We run unattended dessert points in shopping centres and leisure venues, and staff visit each site once a day. We need a robotic soft-serve ice cream vending kiosk that takes an order on a screen, fills a cup and hands it out.

1. We will take 200 kiosks a year. The maker is a sheet-metal and light machining shop. It has no large press tools, and its press brake can't fold lengths as tall as the cabinet.
2. The kiosk must fit a bay 1,100 mm wide and 1,050 mm deep under a 2,600 mm ceiling, including everything that sticks out.
3. It may weigh 320 kg at most, and must roll and lock in place.
4. The supply is 230 V, 10 A. It may draw 1,800 W at most.
5. It must use our paper cup: rim 80 mm, base 62 mm, height 60 mm, nesting at 9.7 mm. It must hold at least 70 cups.
6. It serves one ice cream with a choice of three sauces and three dry toppings. It must store 8 litres of mix at 5 °C or less, 1.5 litres of each sauce and 0.4 litre of each topping.
7. An order should take no more than 30 s. A filled cup weighs up to 0.3 kg.
8. The hand-out opening must lie between 700 and 1,100 mm above the floor. Anything that closes it may press with 30 N at most.
9. The cup holder must bear 100 N downwards. It must stay put when power fails or the opening is open.
10. The freezer's stirrer must deliver 32 N m continuously. Refrigerant spaces around the freezing cylinder must hold 25 bar, and the mix circuit 2 bar.
11. Staff must be able to take apart everything that touches the mix by hand, for washing.

# The design

## What one serving demands

The cup has to visit a cup store, a freezer, toppings, sauces and a hand-out opening. Set side by side, these need a lane 700 mm long, which fits a cabinet 960 mm wide.

The sizing loads are:
- 100 N on the cup holder
- 32 N m at the stirrer
- 25 bar around the freezing cylinder
- 2 bar in the mix

## One straight lane for the cup

| Choice | Taken | Alternative | Why it loses |
|---|---|---|---|
| Moving the cup | Carrier with X and Z axes | Jointed arm | It needs three driven joints to follow a straight lane and lift |
| Lifting | 8 mm lead screw with brake | Belt on a 15.9 mm radius pulley | The same 0.3 N m brake would hold 0.3/0.0159 = 19 N, against 100 N asked |
| Cup store | One fixed tube | Several tubes | They need an indexing drive or more droppers; one tube holds enough |
| Mix feed | Gear pump in the tank | Gravity | About 0.5 m of head gives 0.05 bar |
| Tall posts | Welded steel tube | Folded sheet | The corner posts are 1,720 mm long, too long for the brake |

The dropper stands at the right, then the freezer nozzle, toppings, sauces and hatch. A stainless bulkhead separates this serving lane from the machine bay. Tank and sauce bottles stand on a deck above the bay, and the condensing unit stands on the floor.

## Carrying and holding the cup

The X carriage runs on a 15 mm profile rail with two blocks. The rail sits on a hollow aluminium beam, and the belt returns through the hollow. The moving mass is estimated at 5.3 kg with a full cup. At 2 m/s² it needs 11 N, and the stretched supply cord adds 6.5 N. The motor gives 50 N rated.

The lift travels 220 mm, so the cup sinks under the nozzle while it fills and rises behind the hatch. At the top, the seat's floor is 791 mm above the ground.

- **Brake:** 2π × 0.3 N m / 0.008 m = 236 N without friction, above the 100 N load plus about 13 N of lift and cup.
- **Cup arm:** 4 mm stainless sheet, 60 mm wide. At the screw holes the stress is 100 N × 57 mm / (55.5 × 4²/6 mm³) = 39 MPa, far below the roughly 205 MPa yield of 304.
- **X rail:** 100 N acts 163 mm ahead of it. Taken across 15 mm of rail and two blocks, that is about 540 N a block, against 11.4 kN rated.
- **X brake:** without power, only an estimated 9 N of motor detent and friction would resist the cord's 6.5 N pull. A spring brake like the lift's, on the X motor's rear end, adds 0.3/0.0159 = 19 N.

## Freezing, scraping and drawing

The barrel has a 96 mm honed bore and is 300 mm long. Three helical rods and three sprung acetal blades turn in it at 140 rpm. A 0.75 kW motor gives 5.1 N m at 1,400 rpm. Through 10:1 it delivers 43 N m if the worm reducer reaches 85% efficiency; a 0.55 kW motor would deliver just 32 N m, with no margin. The overload trip is set at 38 N m, where the 14.8 mm drive square sees about 4.8 × 38,000/14.8³ = 56 MPa.

The evaporator jacket is 120 mm across with a 2 mm wall. At 25 bar its hoop stress is 2.5 × 58/2 = 73 MPa. A wire helix leads the refrigerant seven times round the barrel.

The clear head is held by four hand screws. At 2 bar the thrust inside its O-ring is 0.2 × π/4 × 107² = 1.8 kN, or 450 N a screw. An acetal piston rises 30 mm to uncover the 14 mm port.

The pump hangs inside the cold tank, and the feed tube drops straight to the barrel beside the cold suction line. A check valve with a 2 bar relief spills back into the tank.

## Cups, toppings and the hatch

Four cams hold the cup stack by its rims and strip off one cup a turn. The motor turns 337.5° for each cup, which takes 1.9 s. Wire augers feed the toppings, and peristaltic pumps feed the sauces.

A self-locking worm motor moves the shutter 210 mm. A light beam, a soft edge and a current limiter guard it.

## Materials and processes at 200 a year

| Pieces | Material | Process | What it asks of the shape |
|---|---|---|---|
| Frame and door tubes | S235 | Sawn, drilled, welded | Straight cuts; mitres only in the base |
| Floor, roof, door skin | DC01 | Laser-cut, folded, powder coated | Short bends |
| Side and rear panels, electrical box | 5052-H32 aluminium | Laser-cut, folded, powder coated | Short bends |
| Bulkhead, covers in the serving lane, tank | 304 | Laser-cut, folded, welded | Clinch nuts for threads |
| Barrel, shafts, end plate | 304 | Sawn or turned; barrel honed after welding | Honing stock in the bore |
| X beam | 6063-T6 | Extruded, sawn, tapped | One constant section |
| Saddle, carriage plate, slider | 6061-T6 | Sawn or laser-cut, milled | Few set-ups |
| Piston, blades, pump gears | Acetal | Turned, milled, hobbed | Simple stock sizes |
| Head; cup tube | Acrylic | Milled and polished; sawn and routed | Cutter access |
| Dropper housing, lid, ring gear, cams | PA12 | Laser-sintered | Running gaps for printed faces |
| Topping hoppers | PP | Injection moulded, 600 a year | Draft, and slides for spout and rear |

Bought parts include the condensing unit, geared motors, guides, screen, payment reader, controls and castors.

## Power, cords and interlocks

Cables drop from a terminal strip in the upper left box into the machine bay. A coiled cord feeds the carriage. It is rated to 920 mm, and its ends are 897 mm apart at the hatch. A second one feeds the lift.

Removing the freezer head stops the beater, and so does opening the door unless the wash key is turned. An open shutter cuts power to X and Z.

## Building and servicing it

1. Weld and coat the frame; fit bulkhead and side panels.
2. Fit the carrier, belt and cords, then the feeders and dropper.
3. Slide in the freezer with its reducer, then insert beater and head from the front.
4. Fit the condensing unit, deck and tank.
5. Fit the electrics, hang the door and close the rear.

For washing, the head, piston and beater come out forwards. Two thumb screws hold the star nozzle, as plain screws would need a key. The pump strips from above after two hand nuts. Its pick-up hose ends 2 mm above the tank floor, so a film remains to be wiped out.

## Check against the brief

| Target | Verdict |
|---|---|
| Volume and shop | Met: no large press tools, no tall folded posts |
| Bay and ceiling | Met: about 963 × 931 mm over hinges, locks, reader and swivelled castors, with over 100 mm of depth left for the mains plug; about 2,340 mm high |
| 320 kg, rolling | Not shown yet: with side panels, rear panels and electrical box in steel, about 58.5 kg of it, the kiosk would weigh 348 kg. In aluminium it comes to 348 − 58.5 × (1 − 2.7/7.85) = 310 kg, leaving 10 kg for cables, hoses and refrigerant; with so little to spare on an estimate, these must be added up and the first kiosk weighed before release, and more steel parts changed to aluminium if it is over. Rolling is met: four braked castors carry 200 kg each |
| 10 A, 1,800 W | **Missed at full load**: condensing unit 850 + beater 750 + 24 V supply 350 = 1,950 W before losses. The controls must pause the compressor before the draw passes 1,800 W or 10 A, whichever comes first; how they measure the draw, and the lost cooling, have to be worked out. The model that follows lacks this, and can't be released until it is in |
| 70 cups | Met: 80 cups stack 79 × 9.7 + 60 = 826 mm high, within reach of the loading window. The tube's 85 mm bore takes the 80 mm rims; clean separation is to be tested |
| Stores | Met: 9.1 litres to 20 mm below the rim, less the small pump; three sauces of 1.7 litres each; three toppings of about 0.47 litre each |
| Mix at 5 °C | To be tested; warmer mix stops sales |
| 30 s an order | To be tested: the drives' strokes take about 15 s, leaving 15 s for filling, toppings and acceleration |
| Opening height | Met: 779 to 962 mm |
| Closing force 30 N | To be tested: the limiter is meant to hold it to 25 N |
| 100 N on the holder | Met by calculation for arm, X rail and brake; the lift's guide, its motor's bearing and the bulkhead's give are to be tested |
| Holder stays put | Lift met; X to be tested: brake, detent and friction should hold 19 + 9 = 28 N, against the cord's 6.5 N |
| 32 N m | To be tested: the drive is good for 5.1 × 10 × 0.85 = 43 N m, and the overload trip is set at 38 N m, between the two; both depend on the reducer's efficiency, as the trip goes by the motor's current |
| 25 bar, 2 bar | Jacket wall met by calculation, with 73 MPa against a yield of roughly 205 MPa; the barrel under outside pressure, stub holes, welds and mix seals to be pressure tested |
| Washing by hand | **Missed in part**: barrel, tank with its probes, feed tube with its union, and the pressed-in pump seal and bushes are washed in place. Will the buyer accept that? |

Three weak spots remain:
- With X unpowered, about 28 N holds the carriage. A customer can push harder than that, and the raised arm then moves up to 3 mm, to the edge of its slot in the 1 mm floor behind the hatch; that edge is to be tested. The buyer must say whether 3 mm still counts as staying put; if not, the raised arm needs a latch.
- The cord has just 23 mm of stretch left at the hatch. Its life at that stretch must be settled with its supplier, or a longer cord chosen.
- The X beam hangs on a 2 mm bulkhead, which may give when someone leans on the cup holder.

design.py (build123d, millimetres) builds the pieces and their assembly, and ends with product, the parts list, where each made piece names the folder of its shop programs. Its other words: bodies: what moves as one, the first standing still; joins: how the copies of a body hold; joints: a tree, each at 0 in the pose drawn; stops: copies that meet at the end of a range; couples: gears, screws, belts and cables; springs: their two ends; cables: drawn only; order: each copy with the way it comes from, and how far; show: about six seconds of the product at work; carries: the load of its use; yearly: how many are made in a year; spec: the ratings, loads, sizes and flows of such a product; drives: what moves each axis; tools: tool points with their payload; tolerances: datums, sizes and fits that matter, by piece. Part 1 of 6:

FILE: design.py
"""Robotic soft-serve kiosk: a two-axis carrier takes a cup from the dropper past freezer, sauces and toppings to the hatch."""
import math

from build123d import *


X, Y, Z = Vector(1, 0, 0), Vector(0, 1, 0), Vector(0, 0, 1)
SIDES = (-1, 1)
CUT = Mode.SUBTRACT
PITCH = {3: 0.5, 4: 0.7, 5: 0.8, 6: 1, 8: 1.25}  # ISO metric coarse
CLEAR = {3: 3.4, 4: 4.5, 5: 5.5, 6: 6.6, 8: 9}  # ISO 273 medium
THIN, SKIN, SHEET = 1, 1.5, 2  # pans and liners; covers; sheet that carries
CLINCH = {3: 4.2, 4: 5.4}  # holes for the clinch nuts in sheet
WASHER = {4: (4.3, 12, 1), 5: (5.3, 15, 1.2), 6: (6.4, 18, 1.6)}  # ISO 7093, under screws that bear on plastic: bore, across, thick
RIVET_NUT = {3: (5, 6, 7, 3.7), 4: (6, 7, 8, 4.5), 6: (9, 10, 11.5, 6.5)}  # blind rivet nuts in tube: hole, head, length as set, thread
MAGNET_D, MAGNET_L, MAGNET_HOLE = 6, 5, 6.1  # the sensors' targets

# ---- Cabinet
WIDTH, DEPTH, HEIGHT = 960, 880, 1950
HALF, FRONT = WIDTH / 2, -DEPTH / 2
TUBE, TUBE_WALL, TUBE_R = 30, 2, 3
INSIDE, POST_X = HALF - TUBE, HALF - TUBE / 2
CABINET_FRONT, CABINET_REAR, CABINET_BOTTOM, CABINET_TOP = -362, 438, 195, 1915
FRONT_Y, REAR_Y = CABINET_FRONT + TUBE / 2, CABINET_REAR - TUBE / 2
LOW_Z, HIGH_Z = CABINET_BOTTOM + TUBE, CABINET_TOP - TUBE  # between the rails
MIDDLE_Z = (LOW_Z + HIGH_Z) / 2
FLOOR_Z = LOW_Z + SHEET
BAY_Y = -100  # the bulkhead's back; the machine bay lies behind it
WALL_Y = BAY_Y - SHEET
MID_POST_W, MID_POST_D = 25, 40
MID_POST_Y, MID_RAIL_Y = BAY_Y + MID_POST_D / 2, BAY_Y + TUBE / 2
DECK_Z, BED_Z = 1158, 770  # tops of the rails under the deck and under the freezer
SIDE_SCREW_Y = (-280, -160, 40, 340)
BULKHEAD_SCREWS = [(s * (INSIDE + MID_POST_W / 2), z) for s in SIDES for z in (280, 650, 900, 1120)]
DECK_SCREW_X = (-360, 0, 435)
REAR_SEAM, REAR_SCREW_EDGE = DECK_Z - TUBE / 2, 40  # the two rear panels meet on the deck's rail
REAR_SPANS = (CABINET_BOTTOM + 2, REAR_SEAM - 1), (REAR_SEAM + 1, CABINET_TOP - 2)
REAR_PANEL_Z = [sum(span) / 2 for span in REAR_SPANS]
REAR_SCREW_Z = [(low + REAR_SCREW_EDGE, (low + top) / 2, top - REAR_SCREW_EDGE) for low, top in REAR_SPANS]
RIB_X, RIB_Y, RIB_W, RIB_H = (-110, 320), (-295, 405), 50, 12  # under the roof
VENT_L, VENT_W, VENT_PITCH = 100, 10, 20
LOWER_VENTS, UPPER_VENTS = (-282, 14, 3), (256, 6, 4)  # height on the panel, rows, columns
FLOOR_VENT_L, FLOOR_VENTS = 80, [(0, 0, 31, 1), (-270, 235, 5, 3), (270, 235, 5, 3)]  # x, y, slots in a row, rows
INLET_AT, INLET_CUTOUT, INLET_SCREWS = (-340, -344), (32, 25), 42  # IEC 60320 C20 inlet
BASE_W, BASE_H, BASE_WALL, BASE_HALF, BASE_FRONT, BASE_REAR = 40, 80, 2.5, 420, -345, 425
PAD_L, PAD_W, PAD_T = 120, 90, 10
CASTOR_H, CASTOR_D, CASTOR_TRAIL, CASTOR_BOLTS = 105, 75, 25, (88, 56)
CASTORS = [Pos(s * 385, y, CASTOR_H) for s in SIDES for y in (-300, 380)]
PAN_HALF, PAN_Y, PAN_H = 446, (-315, -105), 18  # 3 litres, under the whole lane
DRIP_X, DRIP_Y, DRIP_Z, DRIP_BACK_Z = (-190, 440), (PAN_Y[0] + 4, PAN_Y[1] - 4), 262, 308
TRAY_X, TRAY_Y, TRAY_Z = (-65, 305), (BAY_Y + TUBE + 4, CABINET_REAR - TUBE - 4), (718, BED_Z - TUBE)  # under the freezer
TRAY_SCREW_X, DRAIN_AT, DRAIN_LEAD = (0, 240), (-40, -20), (-300, 256)

# ---- Door
DOOR_H, DOOR_R, STILE_D, STILE_WALL, STILE_L = 1800, 75, 60, 1.5, 1620
DOOR_Z = HEIGHT - DOOR_H / 2
DOOR_IN = FRONT + SHEET
DOOR_BACK = DOOR_IN + STILE_D
HINGE_AT, HINGE_D, HINGE_L = (-474, (DOOR_BACK + CABINET_FRONT) / 2), 14, 80
HINGE_Z = (DOOR_Z - 650, DOOR_Z, DOOR_Z + 650)
DOOR_SWING = 110
LUG_SIZE, LUG_HOLE, EYE_T, EYE_L, STRAP_D, STRAP_LOOP_X = (215, 40, 8), 203, 3, 35, 3, -410  # a wire strap checks the door
LOCK_Y, LOCK_Z, LOCK_D, LOCK_FLATS, LOCK_PLAY = DOOR_IN + STILE_D / 2, (DOOR_Z - 450, DOOR_Z + 450), 19, 16, 0.3  # double-D cam locks
KEEPER_D, KEEPER_L, HOOK_X, HOOK_T, HOOK_PLAY, HOOK_DRAW, HOOK_SWEEP = 8, 14, 440, 3, 1.5, 3, 16
WINDOW_X, WINDOW_W, WINDOW_H, WINDOW_R = 110, 586, 1648, 45  # the clear opening
TRIM_W, TRIM_LEG, GLASS_LAP, GLASS_T = 26, 5, 17, 6
BAR_L, BAR_T, BAR_OVER, STIFFENER_W, TAPE_T = 1500, 3, 10, 12, 2
STIFFENER_T = GLASS_T + TAPE_T
BAR_X, BAR_SCREW_Z = WINDOW_W / 2 + GLASS_LAP + 1 + STIFFENER_W / 2, (-690, -230, 230, 690)
SCREEN_Z, SCREEN_SIZE, PICTURE_SIZE, SCREEN_BODY, SCREEN_D = 1440, (418, 724), (392, 698), (402, 708), 48
SCREEN_BEZEL, GASKET_W, GASKET_T = 8, 8, 1
HANGER_W, HANGER_T, HANGER_Z = 40, 8, (-220, HEIGHT - 6 - SCREEN_Z)  # from the screen's middle
SCREEN_SCREWS = [(SCREEN_D / 2 - 2, z) for z in (-200, 300)]
HANGER_SCREWS = [(SCREEN_SCREWS[0][0] + s * 10, HANGER_Z[1] - 16) for s in SIDES]
HATCH_X = -340
READER_Z, READER_SIZE, READER_D, READER_SCREWS = 1236, (92, 115), 42, (60, 80)
NOTICE_Z, NOTICE_SIZE = 1414, (96, 120)
HATCH_Z, HATCH_H, HATCH_TOP_W, HATCH_BOTTOM_W = 779, 183, 140, 108
SHUTTER_X, SHUTTER_W, SHUTTER_Z, SHUTTER_T, SHUTTER_TRAVEL, EDGE_H = -332, 192, (746, 980), 5, 210, 6
SHUTTER_Y = DOOR_IN + 2
TRACK_X, TRACK_W, TRACK_D, TRACK_L, TRACK_STUD_X = 91, 16, 20, 440, 102
HATCH_PLATE_Y = DOOR_IN + TRACK_D
TRACK_Z, TRACK_STUD_Z = 761, (-185, 0, 185)
RACK_M, RACK_X, RACK_W, SHUTTER_TEETH, SHUTTER_PINION_Z = 1.5, -255, 10, 18, 758
PINION_W, PINION_BACKLASH, RACK_BACKLASH, RACK_GAPS = 8, 0.2, 0.1, range(-2, 47)
WORM_SHAFT, PUMP_SHAFT = (6, 5.5), (8, 7)  # D shafts: across, and over the flat
PINION_BORE, DRIVING_BORE, HUB_BORE = (5.94, 5.45), (8.1, 7.1), (6.1, 5.6)
RACK_SCREWS = [(RACK_X + 7, z) for z in (770, 863, 956)]
SHUT_Z, OPEN_Z = 915, 600  # the shutter's two end sensors
RACK_MAGNETS = [(RACK_X + 7, z) for z in (SHUT_Z, OPEN_Z + SHUTTER_TRAVEL)]
DOOR_BOX_AT, DOOR_BOX_SIZE, BOX_RAIL_L = (-340, 1420), (110, 80, 36), 116
BOOTH_X, BOOTH_Z, BOOTH_FRONT, BOOTH_SILL = (HATCH_X - 72, HATCH_X + 72), (HATCH_Z - 3, HATCH_Z + HATCH_H + 6), -400, -378
BOOTH_NOTCH, BOOTH_SCREWS = (11, 30), [(x + s * 12, z) for x, s in zip(BOOTH_X, SIDES) for z in (800, 945)]
SIGN_Y, SIGN_T, SIGN_HALF, SIGN_BOX, CUTOUT_T = -436, 5, 415, (770, 205, 42), 10
SIGN_SCREWS, SIGN_LEAD = [(x, -410) for x in (-330, -150, 20, 200, 360)], (-290, -410)
SIGN_FLANGE, SIGN_BOLTS = 18, [(s * 350, SIGN_BOX[1] + 10) for s in SIDES]  # behind the two cut-outs
CONE_X, SUNDAE_X, HEAD_RECESS = -340, 350, (13, 3.5, 3.9)  # drilled into their backs for the bolts' heads: across, deep, point
# Outlines, clockwise: x, z, and how far the arc that ends there bulges
SIGN_OUTLINE = [(-SIGN_HALF, 0, 0), (-SIGN_HALF, 200, 0), (-330, 270, 0), (-190, 270, 0), (-128, 248, 5), (196, 245, 20), (230, 254, 2), (340, 254, 0), (SIGN_HALF, 150, 22), (SIGN_HALF, 0, 0)]
CONE_OUTLINE = [(-27, 385, -7), (-8, 382, 8), (8, 355, -7), (61, 324, 12), (98, 296, 8), (118, 207, 15), (103, 142, 10), (107, 77, 0), (74, 28, 11),
                (-9, 16, 0), (-44, 49, 11), (-51, 96, 0), (-68, 106, -4), (-98, 155, 12), (-114, 223, 24), (-92, 275, 12), (-63, 337, 17)]
SUNDAE_OUTLINE = [(-42, 184, 0), (-45, 228, 0), (-42, 255, 5), (-24, 281, 5), (-4, 307, 5), (29, 322, -3), (25, 336, -5), (16, 340, 2), (46, 337, 13),
                  (40, 311, 0), (51, 281, 4), (52, 237, 7), (43, 203, 7), (22, 165, 0)]
BEZEL_OUTLINE = [(-60, -8, 0), (-78, 190, 0), (-45, 225, 8), (-27, 250, 5), (-12, 265, 2), (-14, 281, -3), (16, 262, 10), (27, 230, -5), (72, 205, 5), (78, 190, 2), (60, -8, 0)]

# ---- Cup and stations
CUP_RIM, CUP_BASE, CUP_H = 80, 62, 60
LANE_Y, CUP_X, NOZZLE_X, DROPPER_X = -285, -235, 120, 360

# ---- X axis: HTD 5M belt, 15 wide, on two 20-tooth pulleys; 15 mm profile rail
BELT_Z, BELT_W, BELT_BACK, BELT_LAND, BELT_PITCH, PULLEY_TEETH = 455, 15, 1.2, 0.6, 5, 20
PULLEY_R = PULLEY_TEETH * BELT_PITCH / math.tau
PULLEY_Y, DRIVE_X, IDLER_X = -134, 441, -450
BEAM_X, BEAM_D, BEAM_H, BEAM_WALL, BEAM_FRONT_WALL = (-428, 412), 40, 34, 6, 4
BEAM_TOP, BEAM_Y = BELT_Z + BEAM_H / 2, WALL_Y - BEAM_D / 2
BEAM_SCREWS = [(x, BELT_Z) for x in (-400, -200, 0, 200, 390)]
X_RAIL_L, X_RAIL_PITCH, X_RAIL_HOLES, X_GUIDE_H, X_BLOCK_BOLTS, X_BLOCK_PITCH = 832, 60, 14, 28, 26, 64
X_RAIL_AT = Pos(sum(BEAM_X) / 2, BEAM_Y, BEAM_TOP)
END_FRONT, END_Z, END_SCREW_Z, POCKET_Z = -163, (425, 475), 433, 444
DRIVE_BLOCK_X, IDLER_BLOCK_X = (BEAM_X[1], 470), (-474, BEAM_X[0])
DRIVE_SCREWS, IDLER_SCREWS, TAKE_UP = [(x, END_SCREW_Z) for x in (421, 440)], [(-438, z) for z in (END_SCREW_Z, 465)], 4  # the idler block slides to tension the belt
NEMA23_BOLTS, NEMA23_PILOT, NEMA17_BOLTS, NEMA17_PILOT = 47.14, 38.1, 31, 22  # NEMA 23 and NEMA 17 faces
MOTOR_COVER_X, MOTOR_COVER_FRONT, MOTOR_COVER_TOP, MOTOR_SEAM = (409.5, 473), END_FRONT - 3, 590, 508
FLAP_SCREWS, FLAP_VENT = [(DRIVE_X + s * 22.5, MOTOR_SEAM + 7) for s in SIDES], (14, 494)
KNEE_W, KNEE_H, KNEE_SCREWS = 20, 50, [(459, y) for y in (-150, -118)]
MOTOR_COVER_SCREWS = [(x, MOTOR_COVER_TOP + 13) for x in (420, 442)]
X_BUFFER, IDLER_POCKET = 7, 39
BELT_WINDOW = (37, 2 * (BELT_Z - POCKET_Z), 5.5)  # clears the belt at either flange of the pulley

# ---- Carriage and Z axis; x is measured from the middle of the saddle
CUP_OFFSET = 18
CARRIAGE = Pos(CUP_X - CUP_OFFSET, 0, 0)
SADDLE_L, SADDLE_T, SADDLE_Z = 126, 10, BEAM_TOP + X_GUIDE_H
BELT_FACE = round(PULLEY_Y - PULLEY_R + BELT_LAND, 1)  # the tooth side of the belt's front run
PLATE_BACK, PLATE_T, BELT_GROOVE = -168, 6, (BELT_W + 1, BELT_LAND + BELT_BACK)
PLATE_FRONT = PLATE_BACK - PLATE_T
SADDLE_Y, SADDLE_LOW = PLATE_BACK + 64, BELT_Z - 19
SADDLE_SCREWS = [(s * X_BLOCK_PITCH / 2, SADDLE_Z + SADDLE_T / 2) for s in SIDES] + [(X_BLOCK_PITCH / 2, SADDLE_LOW + 6)]
CLAMP_X, CLAMP_PITCH = -42, (20, 26)  # beside the column, where a driver reaches them
CLAMP_SIZE, CLAMP_TEETH, CLAMP_GROOVE = (42, 40, 5), 8, (3.3, 19, 2.2)  # four teeth of each belt end
SADDLE_MAGNET, SLIDER_MAGNET_Y = (0, -110), -192
CLAMP_SCREWS = [(CLAMP_X + s * CLAMP_PITCH[0] / 2, BELT_Z + k * CLAMP_PITCH[1] / 2) for s in SIDES for k in SIDES]
COLUMN_X, COLUMN_FRONT, MOUNT_T, MOUNT_Z, STEADY_Z = (-24, 62), -222, 10, 358, 652
MOUNT_SCREW_X, DOWEL_X, DOWEL_D, DOWEL_L, SHROUD_SCREW_Y = (-14, 8), (-3, 38), 5, 12, -205
X_MOTOR_L, Z_MOTOR_L, BRAKE_L = 56, 48, 26
Z_RAIL_X, Z_RAIL_L, Z_RAIL_PITCH, Z_RAIL_HOLES, Z_GUIDE_H, Z_BLOCK_BOLTS = -4, 275, 25, 11, 13, 20  # 12 mm miniature rail
Z_RAIL_Z = (MOUNT_Z + MOUNT_T + STEADY_Z) / 2
LEAD_AT, LEAD, NUT_CIRCLE, NUT_BORE, BUSH_D = (38, -199), 8, 16, 10.5, 10  # Tr8 x 8
SLIDER_Z, SLIDER_H, SLIDER_X, SLIDER_FRONT, NOSE_W, NOSE_FRONT = 430, 44, (-19, 52), -211, 12, -226
Z_TRAVEL, Z_BUFFER, SLIDER_SINK = 220, 10, (6.2, 7)
Z_LOW = MOUNT_Z + MOUNT_T + Z_BUFFER + SLIDER_H / 2 - SLIDER_Z
LIFT = CARRIAGE * Pos(0, 0, SLIDER_Z)
ARM_W, ARM_T, ARM_TOP, ARM_SCREW_Z = 60, 4, 163, (-11, 11)
ARM_DRAIN, TAB_X, TAB_W, TAB_H, LENS_D, LENS_Z = 30, 46, 22, 42, 8, 32  # the cup sensor looks across the seat from a tab
SEAT_D, SEAT_H, SEAT_FLOOR, SEAT_SCREW_R = 80, 24, 8, 26
CARRIAGE_BOX_X, CARRIAGE_BOX_Z, CARRIAGE_BOX_D = (66, 116), (290, 360), 56
CARRIAGE_BOX_SCREWS = [(80, z) for z in (302, 348)]
CORD_FIXED, CORD_Y, CORD_COIL, CORD_D = (436, 400), -135, 34, 9  # the coiled cord; x, z of its end at the wall
CORD_MOVING, CORD_HOLE, CORD_EAR = (-100, 325), 16, 14  # an ear on the carriage's far side holds its other end, so that the closed coil hangs free at the dropper
CORD_TURNS = 25.5
GLAND_AT, GLAND_THREAD, GLAND_PITCH, GLAND_SPIGOT = (84, -219), 16, 1.5, 8  # M16 x 1.5 elbow gland, EN 60423, under the junction box
GLAND_D, GLAND_DROP, GLAND_NOSE, GLAND_NUT = 18, 14, 24, 12
LIFT_CORD, LIFT_CORD_Y, LIFT_CORD_COIL, LIFT_CORD_D = ((104, 345), (78, 138)), -242, 20, 4  # the second one, up to the lift

# ---- Freezer; its datum is the barrel's axis at the front plate's face
FREEZER_Y, FREEZER_Z = -254, 860
FREEZER = Pos(NOZZLE_X, FREEZER_Y, FREEZER_Z)
BED_T, BED_HALF = 5, 165
BED_TOP = BED_Z + BED_T - FREEZER_Z
BED_SCREWS = [(s * 150, y - FREEZER_Y) for s in SIDES for y in (MID_RAIL_Y, REAR_Y)]
FACE_T, FACE_HALF, FACE_TOP, END_T = 8, 100, 260, 10
BARREL_D, BARREL_WALL, BARREL_L = 102, 3, 300  # honed
BORE_R = BARREL_D / 2 - BARREL_WALL
JACKET_D, JACKET_WALL, JACKET_Y, RING_T, FOAM_D = 120, 2, (26, 250), 3, 168
STUB_D, STUB_L, LIQUID_Y, SUCTION_Y, FEED_Y = 10, 60, 40, 236, 287
BAFFLE_D, BAFFLE_PITCH, BARREL_PROBE = 6.5, 28, (-58, 0)
HEAD_SIZE, HEAD_T, KNOB_PITCH, HEAD_RING, HEAD_GROOVE = (160, 124), 56, (120, 72), 107, (4, 2.4)
HEAD_SPIGOT, HEAD_LEAD_IN = (2 * BORE_R - 0.15, 2.5), (0.8, 1.5)  # the lead-ins of the spigot and of the piston bore
PISTON_Y, PISTON_BORE, PISTON_L, PISTON_STROKE, PORT_D, PORT_Z = LANE_Y - FREEZER_Y, 25, 137, 30, 14, -38
PISTON_RING_Z, PISTON_PIN_Z, PIN_D, PIN_HOLE, ROD_D, ROD_SOCKET = (8, 82), 129, 5, 5.2, 12, 18
PISTON_Z, STAR_SCREW_X = 1 - HEAD_SIZE[1] / 2, 19  # shut, the piston stays 1 clear of the nozzle
HEAD_MAGNET, HEAD_SWITCH_AT = (71, -51), (78, -54)  # the beater runs only with the head on
ACTUATOR_Z, ACTUATOR_SCREWS = (215, 258), [(x, z) for x in (-12, 44) for z in (225, 248)]
SPIDER_R, SPIDER_T, SPIDER_FIRST, SPIDER_BAY, SPIDER_BAYS, BAY_TWIST = 43, 6, 15, 88, 3, 60
HELIX_R, HELIX_D, HELIX_START, PUSHER_START = 36, 12, 6, HEAD_SPIGOT[1]  # the head bears on the pusher, and so keeps the rear seal squeezed
BLADE_T, BLADE_STEPS, SLOT_ROOT, BLADE_BACK = 8, (1.5, 3), 29, 32  # a blade is thinned less in front than behind, and goes in one way only
LEAF_T, LEAF_W, LEAF_R, LEAF_FREE = 0.8, 10, 4, 4  # free, a leaf is bent so many degrees further: 10 N on its blade
BEATER_END = SPIDER_FIRST + SPIDER_BAYS * SPIDER_BAY + SPIDER_T
HELIX_LEAD, HELIX_L = SPIDER_BAY * 360 / BAY_TWIST, BEATER_END - 2 - HELIX_START
SHAFT_D, SQUARE, SQUARE_L, IDLER_D, IDLER_SOCKET, SEAL_D, SEAL_T, SEAL_SQUEEZE = 20, 15, 15, 16, 12, 30, 8, 1
END_D, END_PILOT, END_CIRCLE, END_SPIGOT = 160, 110, 130, 3  # the size 050 reducer's output flange
REAR_BUSH_D, REAR_BUSH_L, REAR_BUSH_FLANGE, BED_DRAIN = 23, 15, 1.5, (40, 50)
REDUCER_Y, REDUCER_L, REDUCER_BORE, REDUCER_FOOT, REDUCER_BOLTS, WORM_Z, WORM_RATIO = 400, 92, 25, 60, (80, 70), 50, 10  # size 050 worm reducer
SOCKET_L, KEY_W, KEY_L = 28, 8, 50
SOCKET_Y = REDUCER_Y - REDUCER_L / 2 - SOCKET_L
NOSE_Y, NOSE_TOP, RECESS_HALF, FLANGE = -36, 101, (103, 82), 20
HOOD_HALF, HOOD_Y = 182, -91
NOSE_SCREWS, HOOD_SCREWS = [(BED_HALF - 13, z) for z in (-60, 76)], [(HOOD_HALF - 13, z) for z in (125, 245)]
PANEL_Z, PANEL_SIZE, PANEL_CUTOUT, PANEL_SCREWS = 202, (240, 165), (196, 136), (220, 130)
ACCESS_Z, ACCESS_SIZE, ACCESS_SCREWS = 685, (320, 140), (300, 84)

# ---- Mix tank, 10 litres; its datum is the middle of its base
TANK_AT = Vector(225, 60, DECK_Z + SHEET)
TANK = Pos(TANK_AT)
TANK_L, TANK_W, TANK_H, TANK_FLOOR, TANK_FOAM, LID_FOAM = 320, 190, 170, 45, 40, 25
TANK_TOP = TANK_FLOOR + TANK_H
CASING_L, CASING_W = TANK_L + 2 * TANK_FOAM, TANK_W + 2 * TANK_FOAM
FEED_AT = (NOZZLE_X, FREEZER_Y + FEED_Y)  # the feed tube drops straight from the tank to the barrel
FEED_Z, FEED_HOLE, SLEEVE_D, SLEEVE_BORE = (FREEZER_Z + BORE_R + STUB_L + 4, TANK_AT.Z + TANK_FLOOR + 15), 66, 80, 30
TANK_OUTLET, TANK_SCREWS = (FEED_AT[0] - TANK_AT.X, FEED_AT[1] - TANK_AT.Y), [(s * 172, k * 107) for s in SIDES for k in SIDES]
TANK_PROBES, PROBE_TIP, PROBE_D = [(-60, TANK_FLOOR + 10), (-100, TANK_FLOOR + 20)], 6, 12  # in the back wall: the mix's temperature, and above it the low level
PICK_UP_GAP = 2  # the pump's hose ends just off the floor, so that the pump empties the tank for washing
COIL_D, TUBE_BEND_R, COIL_DROP, COIL_TAIL, REGULATOR_L = 8, 16, -80, (26, -160), 95
COIL_LEG, COIL_LEVELS, COIL_STEP_X, COIL_UNDER_Y = (TANK_L / 2 + SKIN + TUBE_BEND_R, -50), (TANK_TOP - 15, TANK_FLOOR + 70), 140, 40
HANDLE_PITCH = 96

# ---- Mix pump. It hangs inside the cold tank, on its back wall; its datum is the driving gear's axis at the bracket's face
PUMP_AT, PUMP_BRACKET_T = (5, TANK_TOP - 60), 4
PUMP = TANK * Plane((PUMP_AT[0], TANK_W / 2 - PUMP_BRACKET_T, PUMP_AT[1]), x_dir=X, z_dir=-Y).location
PUMP_M, PUMP_TEETH, PUMP_GEAR_W, PUMP_BACKLASH, PUMP_IDLER_BORE = 1.5, 20, 12, 0.15, 8.1
PUMP_BODY, PUMP_BODY_T, CHAMBER_DEPTH = (104, 80), 22, 12.2
PUMP_CENTRES = PUMP_M * PUMP_TEETH
PUMP_RING, PUMP_GROOVE, PUMP_COVER_T, PUMP_SEAL, PUMP_BUSH = 70, (2.6, 1.55), 8, (16, 5), (10, 10)
PUMP_SPIGOT, PUMP_NECK, PUMP_FLANGE, PUMP_PILOT, PUMP_MOTOR_L = (24, 3), 30, (64, 8), (25, 2), 120
PUMP_RECESS, PUMP_LEAD_IN, PUMP_REAR = (PUMP_SPIGOT[0] + 0.05, PUMP_SPIGOT[1] + 0.5), 0.6, -PUMP_BRACKET_T - TANK_FOAM
ORIFICE_D, AIR_THREAD = 2.5, 7  # the narrow inlet makes the suction that draws air in
PUMP_STUDS = [(PUMP_CENTRES / 2 + s * 43, 0) for s in SIDES]
PUMP_PORTS = [(PUMP_CENTRES / 2, s * 14) for s in SIDES]
PUMP_MOTOR_CIRCLE = 53

# ---- Cup dropper; its datum is the tube's axis at the housing's underside
DROPPER_Z = 808
DROPPER = Pos(DROPPER_X, LANE_Y, DROPPER_Z)
DROPPER_D, PASSAGE_D, DROPPER_FLOOR, DROPPER_H, DROPPER_LID, DROPPER_BRACKET_T = 148, 83, 5, 34, 7, 4
DROPPER_M, CAM_TEETH, RING_INNER, DROPPER_GEAR_W = 1.25, 14, 96, 9
OUTER_M, RING_OUTER, DROPPER_TEETH = 1.5, 90, 14  # the outer mesh is coarser, for the ring gear's play in its track
CAM_R, DROPPER_PINION_R = DROPPER_M * (RING_INNER - CAM_TEETH) / 2, OUTER_M * (RING_OUTER + DROPPER_TEETH) / 2
CAM_ANGLES, CAM_PIN, LUG_R, PRINT_PLAY, RING_PLAY = (45, 135, 225, 315), 6, 79, 0.3, 0.2
CUP_TUBE_D, CUP_TUBE_WALL, CUP_TUBE_Z, CUP_TUBE_L = 90, 2.5, 46, 975
DROPPER_SCREWS = [(s * 46, -18) for s in SIDES]
PINION_HUB, PINION_STEM, PINION_RELIEF, DROPPER_BACKLASH = 12, 10, 6.5, 0.3
DROPPER_HALF, GUSSET = 54, (110, 50)
LOADING_W, LOADING_Z, LOADING_R = 76, (440, 840), 20  # the rims of a sleeve of cups spring in through this window
TUBE_RING_Z, TUBE_RING_SCREWS, RING_BRACKET_T = 1715, [(x, -124) for x in (425, 443)], 4

# ---- Toppings and sauces
AUGER_X, AUGER_Z = (-245, -175, -105), 1035
TROUGH_R, HOPPER_WALL, HOPPER_HALF, HOPPER_TOP, HOPPER_Y, HOPPER_DRAFT = 15, 2.5, 33, 75, (7, 140), 1
OUTLET_RISE, OUTLET_DROP, OUTLET_DRAFT = 6, 0.15, 0.6  # the outlet's roof stands clear of the auger, and its floor a little under the trough's
HOPPER_TAB = 18  # its half width, and its height
HOPPER_SCREWS = [(s * 10, HOPPER_TOP + 10) for s in SIDES]
TOPPING_X, TOPPING_FRONT, TOPPING_Z = (-395, -65), -330, 1010
TOPPING_SCREWS = [(x, z) for x in (TOPPING_X[0] + 13, TOPPING_X[1] - 13) for z in (1075, 1112)]
LID_PIN_D, LID_PIN_L = 8, 14
LID_PINS = [(x - s * (SKIN + 5), TOPPING_FRONT + SKIN + 5) for x, s in zip(TOPPING_X, SIDES)]
SHELF_X, SHELF_FRONT, SHELF_SCREWS = (-300, -92), -257, [(x, 1003) for x in (-280, -210, -140)]
FUNNEL_OUTLINE, FUNNEL_D = [(-266, 1014), (-116, 824), (-116, 772), (-88, 772), (-88, 1014)], 52  # it ends in an upright throat
CHUTE_X, CHUTE_Z = (-190, -67), (802, 1008)
CHUTE_SCREWS = [(CHUTE_X[1] - 12, z) for z in (824, 988)]
SPOUT_X, SPOUT_D, SPOUT_Z, SPOUT_REAR = (-180, -162, -144), 8, (770, 824), -240
SAUCE_X, SAUCE_Z, SAUCE_SCREWS, SAUCE_TUBES, SAUCE_HOSE_Z = (-164, -119, -74), 680, 54, 24, 786
SAUCE_COVER_X, SAUCE_COVER_Z, SPACER_L = (-195, -48), (600, 796), 55
SAUCE_COVER_FRONT = WALL_Y - SPACER_L - SKIN
SAUCE_COVER_SCREWS = [(SAUCE_COVER_X[0] + 10, 728), *[(x - s * 10, SAUCE_COVER_Z[0] + 12) for x, s in zip(SAUCE_COVER_X, SIDES)]]
BOTTLE_X, BOTTLE_Y, BOTTLE_SIZE, RACK_H, RACK_HALF, RACK_FOOT = (-310, -220, -130), 80, (80, 130, 180), 90, 80, 22
RACK_FEET = [(x, BOTTLE_Y + s * (RACK_HALF + 13)) for x in (BOTTLE_X[0] - 30, BOTTLE_X[-1] + 30) for s in SIDES]

# ---- Refrigeration
CONDENSER_AT, CONDENSER_BASE, CONDENSER_H, CONDENSER_BOLTS, FAN_AT = (0, 225), (440, 360), 320, (410, 300), (0, 85, 165)
CONDENSER, COMPRESSOR_AT, RECEIVER_AT = Pos(*CONDENSER_AT, FLOOR_Z), (-40, -90), (150, -40)
COIL_HALF, COIL_REAR, COIL_FRAME = 190, CONDENSER_BASE[1] / 2 - 5, 15  # the finned coil

# ---- Electrical box
BOX_X, BOX_Y, BOX_Z = (-INSIDE, -160), (-330, 200), (1500, 1880)
BOX_FACE = BOX_X[0] + SHEET
BOX_SCREWS = [(y, z) for y in (FRONT_Y, MID_POST_Y) for z in (1540, 1850)]
BOX_COVER_SCREWS = [(y, BOX_Z[0] + 16) for y in (-290, -65, 160)]
PANEL_SWITCHES = SWITCH_AT, STOP_AT, KEY_SWITCH_AT = (-192, 1545), (-340, 1620), (-265, 1700)
UNIT_FOOT, RING_LUG = 2, 0.8
# Units on the plate: y, z of the middle; width, height, depth
BOX_UNITS = {"Power supply": ((-207, 1812), (215, 115, 30)), "Ordering computer": ((15, 1815), (150, 100, 35)), "Inverter": ((148, 1795), (80, 145, 125)),
             "X driver": ((122, 1650), (34, 118, 76)), "Z driver": ((168, 1650), (34, 118, 76)), "Terminal strip": ((65, 1545), (256, 40, 40))}
DIN_AT, DIN_L = (-115, 1682), 400  # EN 60715 rail, 35 x 7.5
DIN_UNITS = {"Breaker": (-284, (36, 85, 70)), "Compressor contactor": (-242, (45, 80, 80)), "Stop contactor": (-195, (45, 80, 80)), "Safety relay": (-148, (45, 80, 80)),
             "PLC": (-28, (190, 90, 75))}
BOARD_AT, BOARD_SIZE, BOARD_T, STANDOFF_L = (-215, 1572), (180, 110), 1.6, 10
BOARD_HOLES = [(x, s * 50) for x in (-85, 0, 85) for s in SIDES]
BOARD_INLET, INPUT_Y, PLUG_Y = (-12, -44), -20, 40  # its connectors, in the board's own frame
CHANNELS, RELAYS = [10.5 + 9.7 * k for k in range(8)], [-74 + 18 * k for k in range(4)]
BRIDGE_PLUGS, INPUT_X = [sum(RELAYS[:2]) / 2, sum(RELAYS[2:]) / 2], (sum(CHANNELS) / 8, sum(RELAYS) / 4)
STANDOFFS = [(BOARD_AT[0] + y, BOARD_AT[1] + z) for y, z in BOARD_HOLES]
LANE_X, LANE_FIRST, LANE_PITCH, LANES = -425, -52, 12.5, 20  # the cables' places on their way down
LANE_SLOT_AT, LANE_SLOT = (LANE_X, LANE_FIRST + LANE_PITCH * (LANES - 1) / 2), (24, LANE_PITCH * LANES, 8)
DOOR_LEADS_X, DOOR_LEADS_Y, HOSE_RISE_Y = -400, (-305, -280, -255), -45
DROPPER_LEADS = [(0, -22), (-22, -22)]
X_MOTOR_LEAD, X_SENSOR_LEAD = (432, 580), (HATCH_X - CUP_OFFSET, 542)
GROMMETS = [X_MOTOR_LEAD, *[(DROPPER_X + x, DROPPER_Z + z) for x, z in DROPPER_LEADS], *[(x + SAUCE_TUBES / 2, SAUCE_HOSE_Z) for x in SAUCE_X]]
DECK_LEADS = [Vector(x, HOSE_RISE_Y, DECK_Z) for x in BOTTLE_X]


# ---- Helpers
def grid(pitches, centre=(0, 0)):
    """The four corners of a bolt pattern."""
    return [(centre[0] + s * pitches[0] / 2, centre[1] + k * pitches[1] / 2) for s in SIDES for k in SIDES]


def row(pitch, count):
    return [(k - (count - 1) / 2) * pitch for k in range(count)]


def polar(radius, degrees):
    return radius * math.cos(math.radians(degrees)), radius * math.sin(math.radians(degrees))


def at(axis, level, points):
    """Points given by their two other coordinates, at a level along an axis."""
    return [Vector(level, u, v) if axis.X else Vector(u, level, v) if axis.Y else Vector(u, v, level) for u, v in points]


def across(axis, level):
    """The sketch plane square to an axis; a sketch's x and y are the two other coordinates."""
    return Plane.YZ.offset(level) if axis.X else Plane.XZ.offset(-level) if axis.Y else Plane.XY.offset(level)


def facing(point, way, x=None):
    """A place whose z axis points that way."""
    return Plane(point, x_dir=x if x is not None else Y if way.X else X, z_dir=way).location


def moved(place, points):
    return [(place * Pos(*p)).position for p in points]


def block(xs, ys, zs, mode=Mode.ADD):
    with Locations((sum(xs) / 2, sum(ys) / 2, sum(zs) / 2)):
        Box(abs(xs[1] - xs[0]), abs(ys[1] - ys[0]), abs(zs[1] - zs[0]), mode=mode)


def rounds(points, way, diameter, length, mode=Mode.ADD):
    with Locations(*[facing(p, way) for p in points]):
        Cylinder(diameter / 2, length, align=(Align.CENTER, Align.CENTER, Align.MIN), mode=mode)


def holes(points, way, diameter, depth):
    rounds(points, way, diameter, depth, CUT)


def tapped(points, way, thread, depth):
    """Blind threads, drilled three pitches deeper."""
    holes(points, way, thread, depth)
    holes(points, way, round(thread - PITCH[thread], 1), depth + 3 * PITCH[thread])


def countersunk(points, way, thread, depth):
    holes(points, way, CLEAR[thread], depth)
    with Locations(*[facing(p, way) for p in points]):
        Cone(1.12 * thread, 0, 1.12 * thread, align=(Align.CENTER, Align.CENTER, Align.MIN), mode=CUT)


def lead_in(points, way, diameter, size):
    """A 45 degree chamfer at the mouth of a bore."""
    r = diameter / 2 + size
    with Locations(*[facing(p, way) for p in points]):
        Cone(r, r - 2 * size, 2 * size, align=(Align.CENTER, Align.CENTER, Align.MIN), mode=CUT)


def rivet_holes(points, way, thread):
    """For rivet nuts in a tube's wall, sunk so that their heads lie flush."""
    hole, head = RIVET_NUT[thread][:2]
    holes(points, way, hole, TUBE_WALL)
    with Locations(*[facing(p, way) for p in points]):
        Cone(head / 2, 0, head / 2, align=(Align.CENTER, Align.CENTER, Align.MIN), mode=CUT)


def both(half):
    return -half, half


def folded(axis, span, points, t, radius=None):
    """Folded sheet that runs along an axis. The points follow one face; the metal lies to their left (t > 0) or right."""
    radius = radius or (abs(t) if abs(t) < 3 else math.ceil(1.25 * abs(t)))
    face = [Vector(*p) for p in points]
    ways = [(b - a).normalized() for a, b in zip(face, face[1:])]
    lefts = [Vector(-w.Y, w.X) for w in ways]
    other = [p + (a + b) * t / (1 + a.dot(b)) for p, a, b in zip(face, lefts[:1] + lefts, lefts + lefts[-1:])]
    section = Face(Wire.make_polygon(face + other[::-1]))
    for p, q, a, b in zip(face[1:], other[1:], ways, ways[1:]):
        outer, inner = (p, q) if a.cross(b).Z * t > 0 else (q, p)
        for corner, r in ((inner, radius), (outer, radius + abs(t))):
            section = section.fillet_2d(r, [section.vertices().sort_by_distance(corner)[0]])
    extrude(across(axis, span[0]) * section, span[1] - span[0], dir=axis)


def box_section(width, height, wall):
    with BuildSketch() as section:
        RectangleRounded(width, height, TUBE_R)
        RectangleRounded(width - 2 * wall, height - 2 * wall, TUBE_R - wall, mode=CUT)
    return section.sketch


def arcs(nodes):
    """A face bounded by arcs and lines through (x, y, bulge) nodes."""
    with BuildSketch() as shape:
        with BuildLine():
            for a, b in zip(nodes[-1:] + nodes, nodes):
                SagittaArc(a[:2], b[:2], b[2]) if b[2] else Line(a[:2], b[:2])
        make_face()
    return shape.sketch


def turned(profile):
    """A body of revolution about z from its (radius, z) corners."""
    revolve(Face(Wire.make_polygon([(r, 0, z) for r, z in profile])), Axis.Z)


def involute(module, teeth, backlash, tip=1.0, root=1.25):
    """The face of a 20 degree spur gear with a tooth on the x axis."""
    pitch_r = module * teeth / 2
    base_r, tip_r, root_r = pitch_r * math.cos(math.radians(20)), pitch_r + tip * module, pitch_r - root * module
    unrolled = lambda r: math.tan(a := math.acos(min(base_r / r, 1))) - a
    half = lambda r: math.degrees((math.pi / 2 - backlash / module) / teeth + unrolled(pitch_r) - unrolled(r))
    radii = (max(base_r, root_r), (max(base_r, root_r) + tip_r) / 2, tip_r)
    edges = []
    for k in range(teeth):
        a = k * 360 / teeth
        rise, fall = ([polar(r, a + s * half(r)) for r in radii] for s in SIDES)
        feet = [polar(root_r, a + s * half(root_r)) for s in SIDES]
        edges += [Edge.make_three_point_arc(*rise), Edge.make_line(rise[-1], fall[-1]), Edge.make_three_point_arc(*fall),
                  Edge.make_line(feet[1], polar(root_r, a + 360 / teeth - half(root_r)))]
        if base_r > root_r:
            edges += [Edge.make_line(feet[0], rise[0]), Edge.make_line(fall[0], feet[1])]
    return Face(Wire(edges))


def d_section(diameter, over_flat):
    """The section of a D shaft or its hole; the flat faces +x."""
    with BuildSketch() as shape:
        Circle(diameter / 2)
        with Locations((over_flat, 0)):
            Rectangle(diameter, diameter, mode=CUT)
    return shape.sketch


def double_d(diameter, flats):
    """The section of a lock's barrel or its hole; the flats face x."""
    with BuildSketch() as shape:
        Circle(diameter / 2)
        Rectangle(flats, diameter + 1, mode=Mode.INTERSECT)
    return shape.sketch


def swept(path, diameter, wall=0):
    """Rod or tube along a path."""
    with BuildSketch(Plane(path @ 0, z_dir=path % 0)) as section:
        Circle(diameter / 2)
        if wall:
            Circle(diameter / 2 - wall, mode=CUT)
    return Solid.sweep(section.sketch.face(), path, is_frenet=len(path.edges()) == 1)


# ---- Places that several pieces share
WORM_BOLTS = [(x, s * 9, 0) for x in (8, -25) for s in SIDES]  # 46 x 32 worm gear motor
SENSOR_BOLTS, SENSOR_SIZE = [(s * 5, 0, 0) for s in SIDES], (18, 30, 12)
AUGERS = [facing((x, WALL_Y, AUGER_Z), -Y, -Z) for x in AUGER_X]
AUGER_MOTORS = [p * Pos(0, 0, -SHEET) for p in AUGERS]
HOPPERS = [Pos(x, WALL_Y, AUGER_Z) for x in AUGER_X]
SAUCE_PUMPS = [facing((x, WALL_Y, SAUCE_Z), -Y) for x in SAUCE_X]
SHUTTER_MOTOR = facing((RACK_X - RACK_M * SHUTTER_TEETH / 2, HATCH_PLATE_Y + SHEET, SHUTTER_PINION_Z), -Y, Z)
DROPPER_MOTOR = Pos(0, DROPPER_PINION_R, -DROPPER_BRACKET_T) * Rot(0, 0, -90)
X_SENSOR = facing((HATCH_X - CUP_OFFSET, WALL_Y, SADDLE_Z + SADDLE_T + 22), -Y)
Z_SENSOR = facing((-42, PLATE_FRONT, SLIDER_Z + Z_LOW), -Y, Z)
SEAT_SENSOR = facing((CUP_OFFSET + TAB_X + ARM_T, LANE_Y, ARM_TOP + LENS_Z - 10), X)
DROP_SENSOR = facing((-36, 72, -DROPPER_BRACKET_T), -Z, -X)
DOOR_SENSOR, DOOR_MAGNET = (facing((INSIDE, y, 1750), -X, Z) for y in (CABINET_FRONT + 9, DOOR_BACK - 9))
HEAD_SWITCH = facing((HEAD_SWITCH_AT[0], FACE_T, HEAD_SWITCH_AT[1]), Y)
HATCH_SENSORS = [facing((x, HATCH_PLATE_Y + SHEET, z), Y, way) for x, z, way in ((HATCH_X - 78, 850, Z), (HATCH_X + 78, 850, Z), (-250, SHUT_Z, -X), (-250, OPEN_Z, -X))]
BEATER = FREEZER * facing((0, 0, 0), Y)
END_BOLTS, PUMP_MOTOR_BOLTS = ([polar(circle / 2, a) for a in (45, 135, 225, 315)] for circle in (END_CIRCLE, PUMP_MOTOR_CIRCLE))
SCREEN = Pos(WINDOW_X, DOOR_IN + GLASS_T + GASKET_T + SCREEN_BEZEL, SCREEN_Z)
BOARD = facing((BOX_FACE + STANDOFF_L, *BOARD_AT), X)
# Earth points, masked when coating; the wire leaves along x
REAR_EARTH, COVER_EARTH = facing((-400, CABINET_REAR, REAR_PANEL_Z[0] + INLET_AT[1]), -Y, Z), facing((BOX_X[1] - SKIN, 60, 1600), -X, -Z)
FRAME_EARTH, DOOR_EARTH, PLATE_EARTH = facing((-INSIDE, MID_POST_Y, 260), X, Y), facing((-INSIDE, LOCK_Y, 1390), X, Z), facing((BOX_FACE, -112, 1540), X, Z)
EARTHS = [REAR_EARTH, COVER_EARTH, FRAME_EARTH, PLATE_EARTH, DOOR_EARTH]


# ---- Frame and panels
def frame_tube(axis, length, size=(TUBE, TUBE), wall=TUBE_WALL):
    extrude(across(axis, 0) * box_section(*size, wall), length / 2, both=True)


def base_tube(length):
    """Mitred at both ends; +y is the inside of the base."""
    with BuildPart() as tube:
        frame_tube(X, length, (BASE_W, BASE_H), BASE_WALL)
        for s in SIDES:
            split(bisect_by=Plane((s * (length - BASE_W) / 2, 0, 0), z_dir=(-s, -1, 0)))
    return tube.part


def make_base_end():
    return base_tube(2 * BASE_HALF)


def make_base_side():
    return base_tube(BASE_REAR - BASE_FRONT)


def make_castor_pad():
    with BuildPart() as pad:
        with BuildSketch():
            RectangleRounded(PAD_L, PAD_W, 8)
        extrude(amount=PAD_T)
        holes(at(Z, 0, grid(CASTOR_BOLTS)), Z, 8, PAD_T)
    return pad.part


def make_hinge_post():
    with BuildPart() as post:
        frame_tube(Z, CABINET_TOP - CABINET_BOTTOM)
        rivet_holes([(TUBE / 2, 0, z - MIDDLE_Z) for y, z in BOX_SCREWS if y == FRONT_Y], -X, 4)
    return post.part


def make_lock_post():
    with BuildPart() as post:
        frame_tube(Z, CABINET_TOP - CABINET_BOTTOM)
        rivet_holes(moved(Pos(-POST_X, -FRONT_Y, -MIDDLE_Z) * DOOR_SENSOR, SENSOR_BOLTS), X, 3)
    return post.part


def make_rear_post():
    with BuildPart() as post:
        frame_tube(Z, CABINET_TOP - CABINET_BOTTOM)
        rivet_holes([(0, TUBE / 2, z - MIDDLE_Z) for panel in REAR_SCREW_Z for z in panel], -Y, 4)
    return post.part


def make_right_mid_post():
    with BuildPart() as post:
        frame_tube(Z, HIGH_Z - LOW_Z, (MID_POST_W, MID_POST_D))
        rivet_holes([(0, -MID_POST_D / 2, z - MIDDLE_Z) for x, z in BULKHEAD_SCREWS if x > 0], Y, 4)
    return post.part


def make_left_mid_post():
    with BuildPart() as post:
        add(make_right_mid_post())
        rivet_holes([(MID_POST_W / 2, 0, z - MIDDLE_Z) for y, z in [*BOX_SCREWS, (MID_POST_Y, FRAME_EARTH.position.Z)] if y == MID_POST_Y], -X, 4)
    return post.part


def make_side_rail():
    with BuildPart() as rail:
        frame_tube(Y, REAR_Y - FRONT_Y - TUBE)
        rivet_holes([(0, y - (FRONT_Y + REAR_Y) / 2, TUBE / 2) for y in SIDE_SCREW_Y], -Z, 4)
    return rail.part


def make_cross_rail():
    with BuildPart() as rail:
        frame_tube(X, 2 * INSIDE)
    return rail.part


def make_bed_rail():
    with BuildPart() as rail:
        frame_tube(X, 2 * INSIDE)
        rivet_holes([(NOZZLE_X + x, 0, TUBE / 2) for x, y in BED_SCREWS[::2]], -Z, 6)
        rivet_holes([(x, 0, -TUBE / 2) for x in TRAY_SCREW_X], Z, 4)
    return rail.part


def make_deck_rail():
    with BuildPart() as rail:
        frame_tube(X, 2 * INSIDE)
        rivet_holes([(x, 0, TUBE / 2) for x in DECK_SCREW_X], -Z, 4)
    return rail.part


def make_floor():
    with BuildPart() as floor:
        block(both(INSIDE - 0.5), (CABINET_FRONT + 5, CABINET_REAR - 5), (0, SHEET))
        with BuildSketch():  # the condenser's air comes in here
            for x, y, slots, rows in FLOOR_VENTS:
                with Locations((x, y)), GridLocations(VENT_PITCH, FLOOR_VENT_L + VENT_PITCH, slots, rows):
                    SlotOverall(FLOOR_VENT_L, VENT_W, rotation=90)
        extrude(amount=SHEET, mode=CUT)
        holes(at(Z, 0, grid(CONDENSER_BOLTS, CONDENSER_AT)), Z, CLEAR[6], SHEET)
    return floor.part


def make_roof():
    with BuildPart() as roof:
        with BuildSketch():
            RectangleRounded(WIDTH - 8, CABINET_REAR - CABINET_FRONT - 8, 3)
        extrude(amount=SKIN)
    return roof.part


def make_roof_rib():
    with BuildPart() as rib:
        folded(Y, RIB_Y, [(-RIB_W / 2, 0), (-RIB_W / 2, -RIB_H), (RIB_W / 2, -RIB_H), (RIB_W / 2, 0)], THIN)
    return rib.part


def make_side_panel():
    half, lip = (HIGH_Z - LOW_Z) / 2, 26
    front, rear, gap = FRONT_Y + TUBE / 2 + 0.5, REAR_Y - TUBE / 2 - 0.5, MID_POST_D / 2 + 1
    with BuildPart() as panel:
        for span in ((front, MID_POST_Y - gap), (MID_POST_Y + gap, rear)):
            folded(Y, span, [(-lip, -half), (0, -half), (0, half), (-lip, half)], SKIN)
        block((-SKIN, 0), (front, rear), both(half - 2 * SKIN - 1))
        for s in SIDES:
            holes([(-TUBE / 2, y, s * half) for y in SIDE_SCREW_Y], Z * -s, CLEAR[4], SKIN)
    return panel.part

def rear_panel(level, vents):
    with BuildPart() as panel:
        with BuildSketch(across(Y, 0)):
            RectangleRounded(WIDTH - 8, REAR_SPANS[level][1] - REAR_SPANS[level][0], 4)
            with Locations((0, vents[0])), GridLocations(VENT_L + 12, VENT_PITCH, vents[2], vents[1]):
                SlotOverall(VENT_L, VENT_W, mode=CUT)
        extrude(amount=SKIN, dir=Y)
        holes([(s * POST_X, 0, z - REAR_PANEL_Z[level]) for s in SIDES for z in REAR_SCREW_Z[level]], Y, CLEAR[4], SKIN)
    return panel.part


def make_upper_rear_panel():
    return rear_panel(1, UPPER_VENTS)


def make_lower_rear_panel():
    x, z = INLET_AT
    with BuildPart() as panel:
        add(rear_panel(0, LOWER_VENTS))
        block([x + s * INLET_CUTOUT[0] / 2 for s in SIDES], (0, SKIN), [z + s * INLET_CUTOUT[1] / 2 for s in SIDES], CUT)
        holes([(x + s * INLET_SCREWS / 2, 0, z) for s in SIDES], Y, CLINCH[3], SKIN)
        holes([(REAR_EARTH.position.X, 0, z)], Y, CLEAR[4], SKIN)
    return panel.part


def make_bulkhead():
    """The serving chamber's back wall, which carries the X beam and all the dispensers."""
    on_wall = lambda points: [(p[0], 0, p[-1]) for p in map(tuple, points)]
    mirrored = [(NOZZLE_X + s * x, FREEZER_Z + z) for s in SIDES for x, z in NOSE_SCREWS + HOOD_SCREWS]
    motors = [p for place in AUGERS for p in moved(place, WORM_BOLTS)]
    pumps = [(x, SAUCE_Z + s * SAUCE_SCREWS / 2) for x in SAUCE_X for s in SIDES]
    with BuildPart() as wall:
        with BuildSketch(across(Y, 0)):
            with Locations((0, (FLOOR_Z + DECK_Z) / 2)):
                Rectangle(2 * (INSIDE + MID_POST_W), DECK_Z - FLOOR_Z)
            with Locations((NOZZLE_X, BED_Z - 0.5)):  # the freezer and its bed pass here
                Rectangle(270, DECK_Z - BED_Z - TUBE, align=(Align.CENTER, Align.MIN), mode=CUT)
                Rectangle(2 * BED_HALF + 2, BED_T + 3.5, align=(Align.CENTER, Align.MIN), mode=CUT)
            with Locations((NOZZLE_X, ACCESS_Z)):
                RectangleRounded(ACCESS_SIZE[0] - 44, ACCESS_SIZE[1] - 40, 10, mode=CUT)
            with Locations(*[(x - TAKE_UP / 2, z) for x, z in IDLER_SCREWS]):
                SlotCenterToCenter(TAKE_UP, CLEAR[5], mode=CUT)
        extrude(amount=SHEET, dir=Y)
        for diameter, points in (
            (CLINCH[3], moved(X_SENSOR, SENSOR_BOLTS) + pumps + SAUCE_COVER_SCREWS + BOOTH_SCREWS),
            (CLINCH[4], grid(ACCESS_SCREWS, (NOZZLE_X, ACCESS_Z)) + [(a + x, AUGER_Z + z) for a in AUGER_X for x, z in HOPPER_SCREWS]),
            (CLINCH[4], [(DROPPER_X + x, DROPPER_Z + z) for x, z in DROPPER_SCREWS]),
            (CLEAR[3], MOTOR_COVER_SCREWS + TOPPING_SCREWS + SHELF_SCREWS + CHUTE_SCREWS + mirrored + motors),
            (CLEAR[4], BULKHEAD_SCREWS),
            (CLEAR[5], BEAM_SCREWS + DRIVE_SCREWS),
            (10.5, [(x, AUGER_Z) for x in AUGER_X]),
            (12, [*GROMMETS, X_SENSOR_LEAD]),
            (CORD_HOLE, [CORD_FIXED]),
            (16, [DRAIN_LEAD]),
            (31, [(x, SAUCE_Z) for x in SAUCE_X]),
        ):
            holes(on_wall(points), Y, diameter, SHEET)
    return wall.part


def make_access_cover():
    with BuildPart() as cover:
        with BuildSketch(across(Y, 0)):
            RectangleRounded(*ACCESS_SIZE, 5)
        extrude(amount=SKIN, dir=-Y)
        holes(at(Y, 0, grid(ACCESS_SCREWS)), -Y, CLEAR[4], SKIN)
    return cover.part


def make_drip_pan():
    """It lies loose on the floor, and lifts out through the door to be emptied."""
    front, rear = PAN_Y
    with BuildPart() as pan:
        folded(X, both(PAN_HALF - THIN), [(front, PAN_H), (front, 0), (rear, 0), (rear, PAN_H)], THIN)
    return pan.part


def make_pan_end():
    with BuildPart() as end:
        block(both(THIN / 2), PAN_Y, (0, PAN_H))
    return end.part


def make_drip_plate():
    """Stands in the pan on three skirts; its back leans to the wall, and leads off what runs down there."""
    (left, right), (front, rear), foot, relief = DRIP_X, DRIP_Y, FLOOR_Z + THIN, 2 * SKIN + 1
    with BuildPart() as plate:
        folded(X, (left + relief, right - relief), [(WALL_Y - 2, DRIP_BACK_Z), (rear, DRIP_Z), (front, DRIP_Z), (front, foot)], SKIN)
        folded(Y, (front + relief, rear - relief), [(right, foot), (right, DRIP_Z), (left, DRIP_Z), (left, foot)], SKIN)
    return plate.part


def make_bay_tray():
    """Catches what sweats or leaks from the freezer, over the condensing unit; a hose leads it to the pan."""
    (front, rear), (low, top) = TRAY_Y, TRAY_Z
    with BuildPart() as tray:
        folded(X, TRAY_X, [(MID_RAIL_Y - 10, top), (front, top), (front, low), (rear, low), (rear, top), (REAR_Y + 10, top)], -THIN)
        holes([(x, y, top) for x in TRAY_SCREW_X for y in (MID_RAIL_Y, REAR_Y)], -Z, CLEAR[4], THIN)
        holes(at(Z, low, [DRAIN_AT]), -Z, STUB_D + 0.2, THIN)
    return tray.part


def make_tray_end():
    with BuildPart() as end:
        block(both(THIN / 2), (TRAY_Y[0] - THIN, TRAY_Y[1] + THIN), (TRAY_Z[0] - THIN, TRAY_Z[1] - THIN))
    return end.part


def make_booth_floor():
    """With the booth's roof it walls the hatch off from the chamber; the raised seat closes its floor."""
    (left, right), (low, top) = BOOTH_X, BOOTH_Z
    with BuildPart() as sheet:
        folded(Y, (BOOTH_SILL, WALL_Y - 3), [(left + THIN, low), (right, low), (right, top)], THIN)
        folded(Z, (low + 3, top), [(right - THIN, BOOTH_FRONT), (right - THIN, WALL_Y), (right + FLANGE, WALL_Y)], -THIN)
        block((right - THIN, right), (BOOTH_FRONT, BOOTH_FRONT + BOOTH_NOTCH[0]), (low, low + BOOTH_NOTCH[1]), CUT)  # for the shutter's motor, as the door is hung
        with BuildSketch(across(Z, low)), Locations((HATCH_X, LANE_Y)):
            Circle(SEAT_D / 2 + 6)
            with Locations((0, (NOSE_FRONT - LANE_Y - 42) / 2)):
                RectangleRounded(ARM_W + 6, NOSE_FRONT - LANE_Y + 48, 3)
            RectangleRounded(TAB_X + ARM_T + SENSOR_SIZE[2] + 5, TAB_W + 6, 3, align=(Align.MIN, Align.CENTER))
        extrude(amount=THIN, mode=CUT)
        holes(at(Y, WALL_Y, BOOTH_SCREWS[2:]), -Y, CLEAR[3], THIN)
    return sheet.part


def make_booth_roof():
    (left, right), (low, top) = BOOTH_X, BOOTH_Z
    with BuildPart() as sheet:
        folded(Y, (BOOTH_FRONT, WALL_Y - 3), [(right - THIN, top), (left, top), (left, low + 4)], THIN)
        folded(Z, (low, top - 3), [(left + THIN, BOOTH_SILL), (left + THIN, WALL_Y), (left - FLANGE, WALL_Y)], THIN)
        holes(at(Y, WALL_Y, BOOTH_SCREWS[:2]), -Y, CLEAR[3], THIN)
    return sheet.part


def make_deck():
    on_deck = lambda points: [(p.X, p.Y, 0) for p in moved(TANK, points)]
    with BuildPart() as deck:
        block(both(INSIDE - 1), (WALL_Y, CABINET_REAR - 2), (0, SHEET))
        block((NOZZLE_X - HOOD_HALF, NOZZLE_X + HOOD_HALF), (FREEZER_Y + HOOD_Y, WALL_Y), (0, SHEET))  # the hood's roof
        with BuildSketch(), Locations(LANE_SLOT_AT):
            RectangleRounded(*LANE_SLOT)
        extrude(amount=SHEET, mode=CUT)
        holes([(x, y, 0) for x in DECK_SCREW_X for y in (MID_RAIL_Y, REAR_Y)] + on_deck(TANK_SCREWS), Z, CLEAR[4], SHEET)
        holes([(x, y, 0) for x, y, z in DECK_LEADS], Z, 12, SHEET)
        holes(on_deck([COIL_LEG]), Z, 20, SHEET)
        holes(at(Z, 0, [FEED_AT]), Z, FEED_HOLE, SHEET)
        holes(at(Z, 0, RACK_FEET), Z, CLINCH[4], SHEET)
    return deck.part


def make_keeper_pin():
    with BuildPart() as pin:
        rounds([(0, 0, 0)], Z, KEEPER_D, KEEPER_L)
    return pin.part


def make_strap_lug():
    length, width, t = LUG_SIZE
    with BuildPart() as lug:
        block((0, length), both(width / 2), (0, t))
        holes([(LUG_HOLE, 0, t)], -Z, 6, t)
    return lug.part


# ---- Door
def hatch_opening(margin):
    with BuildSketch() as opening:
        top, bottom = HATCH_TOP_W / 2 + margin, HATCH_BOTTOM_W / 2 + margin
        Polygon((-bottom, -margin), (bottom, -margin), (top, HATCH_H + margin), (-top, HATCH_H + margin), align=None)
        fillet(opening.vertices(), 6 + margin)
    return opening.sketch


def window(margin):
    with BuildSketch() as pane:
        RectangleRounded(WINDOW_W + 2 * margin, WINDOW_H + 2 * margin, WINDOW_R + margin)
    return pane.sketch


def make_door_face():
    with BuildPart() as face:
        with BuildSketch(across(Y, 0)):
            RectangleRounded(WIDTH - 2, DOOR_H - 2, DOOR_R - 1)
            add(Pos(WINDOW_X, 0) * window(TRIM_LEG), mode=CUT)
            add(Pos(HATCH_X, HATCH_Z - DOOR_Z) * hatch_opening(1), mode=CUT)
        extrude(amount=SHEET, dir=Y)
        holes(at(Y, 0, grid(READER_SCREWS, (HATCH_X, READER_Z - DOOR_Z))), Y, CLEAR[4], SHEET)
        holes([(HATCH_X, 0, READER_Z - DOOR_Z)], Y, 20, SHEET)
    return face.part


def make_hinge_stile():
    with BuildPart() as stile:
        frame_tube(Z, STILE_L, (TUBE, STILE_D), STILE_WALL)
        rivet_holes([(TUBE / 2, 0, DOOR_EARTH.position.Z - DOOR_Z)], -X, 4)
    return stile.part


def make_lock_stile():
    with BuildPart() as stile:
        frame_tube(Z, STILE_L, (TUBE, STILE_D), STILE_WALL)
        with BuildSketch(across(X, 0)), Locations(*[(0, z - DOOR_Z) for z in LOCK_Z]):
            add(double_d(LOCK_D + LOCK_PLAY, LOCK_FLATS + LOCK_PLAY))
        extrude(amount=TUBE / 2, both=True, mode=CUT)
        rivet_holes(moved(Pos(-POST_X, -LOCK_Y, -DOOR_Z) * DOOR_MAGNET, SENSOR_BOLTS), X, 3)
    return stile.part
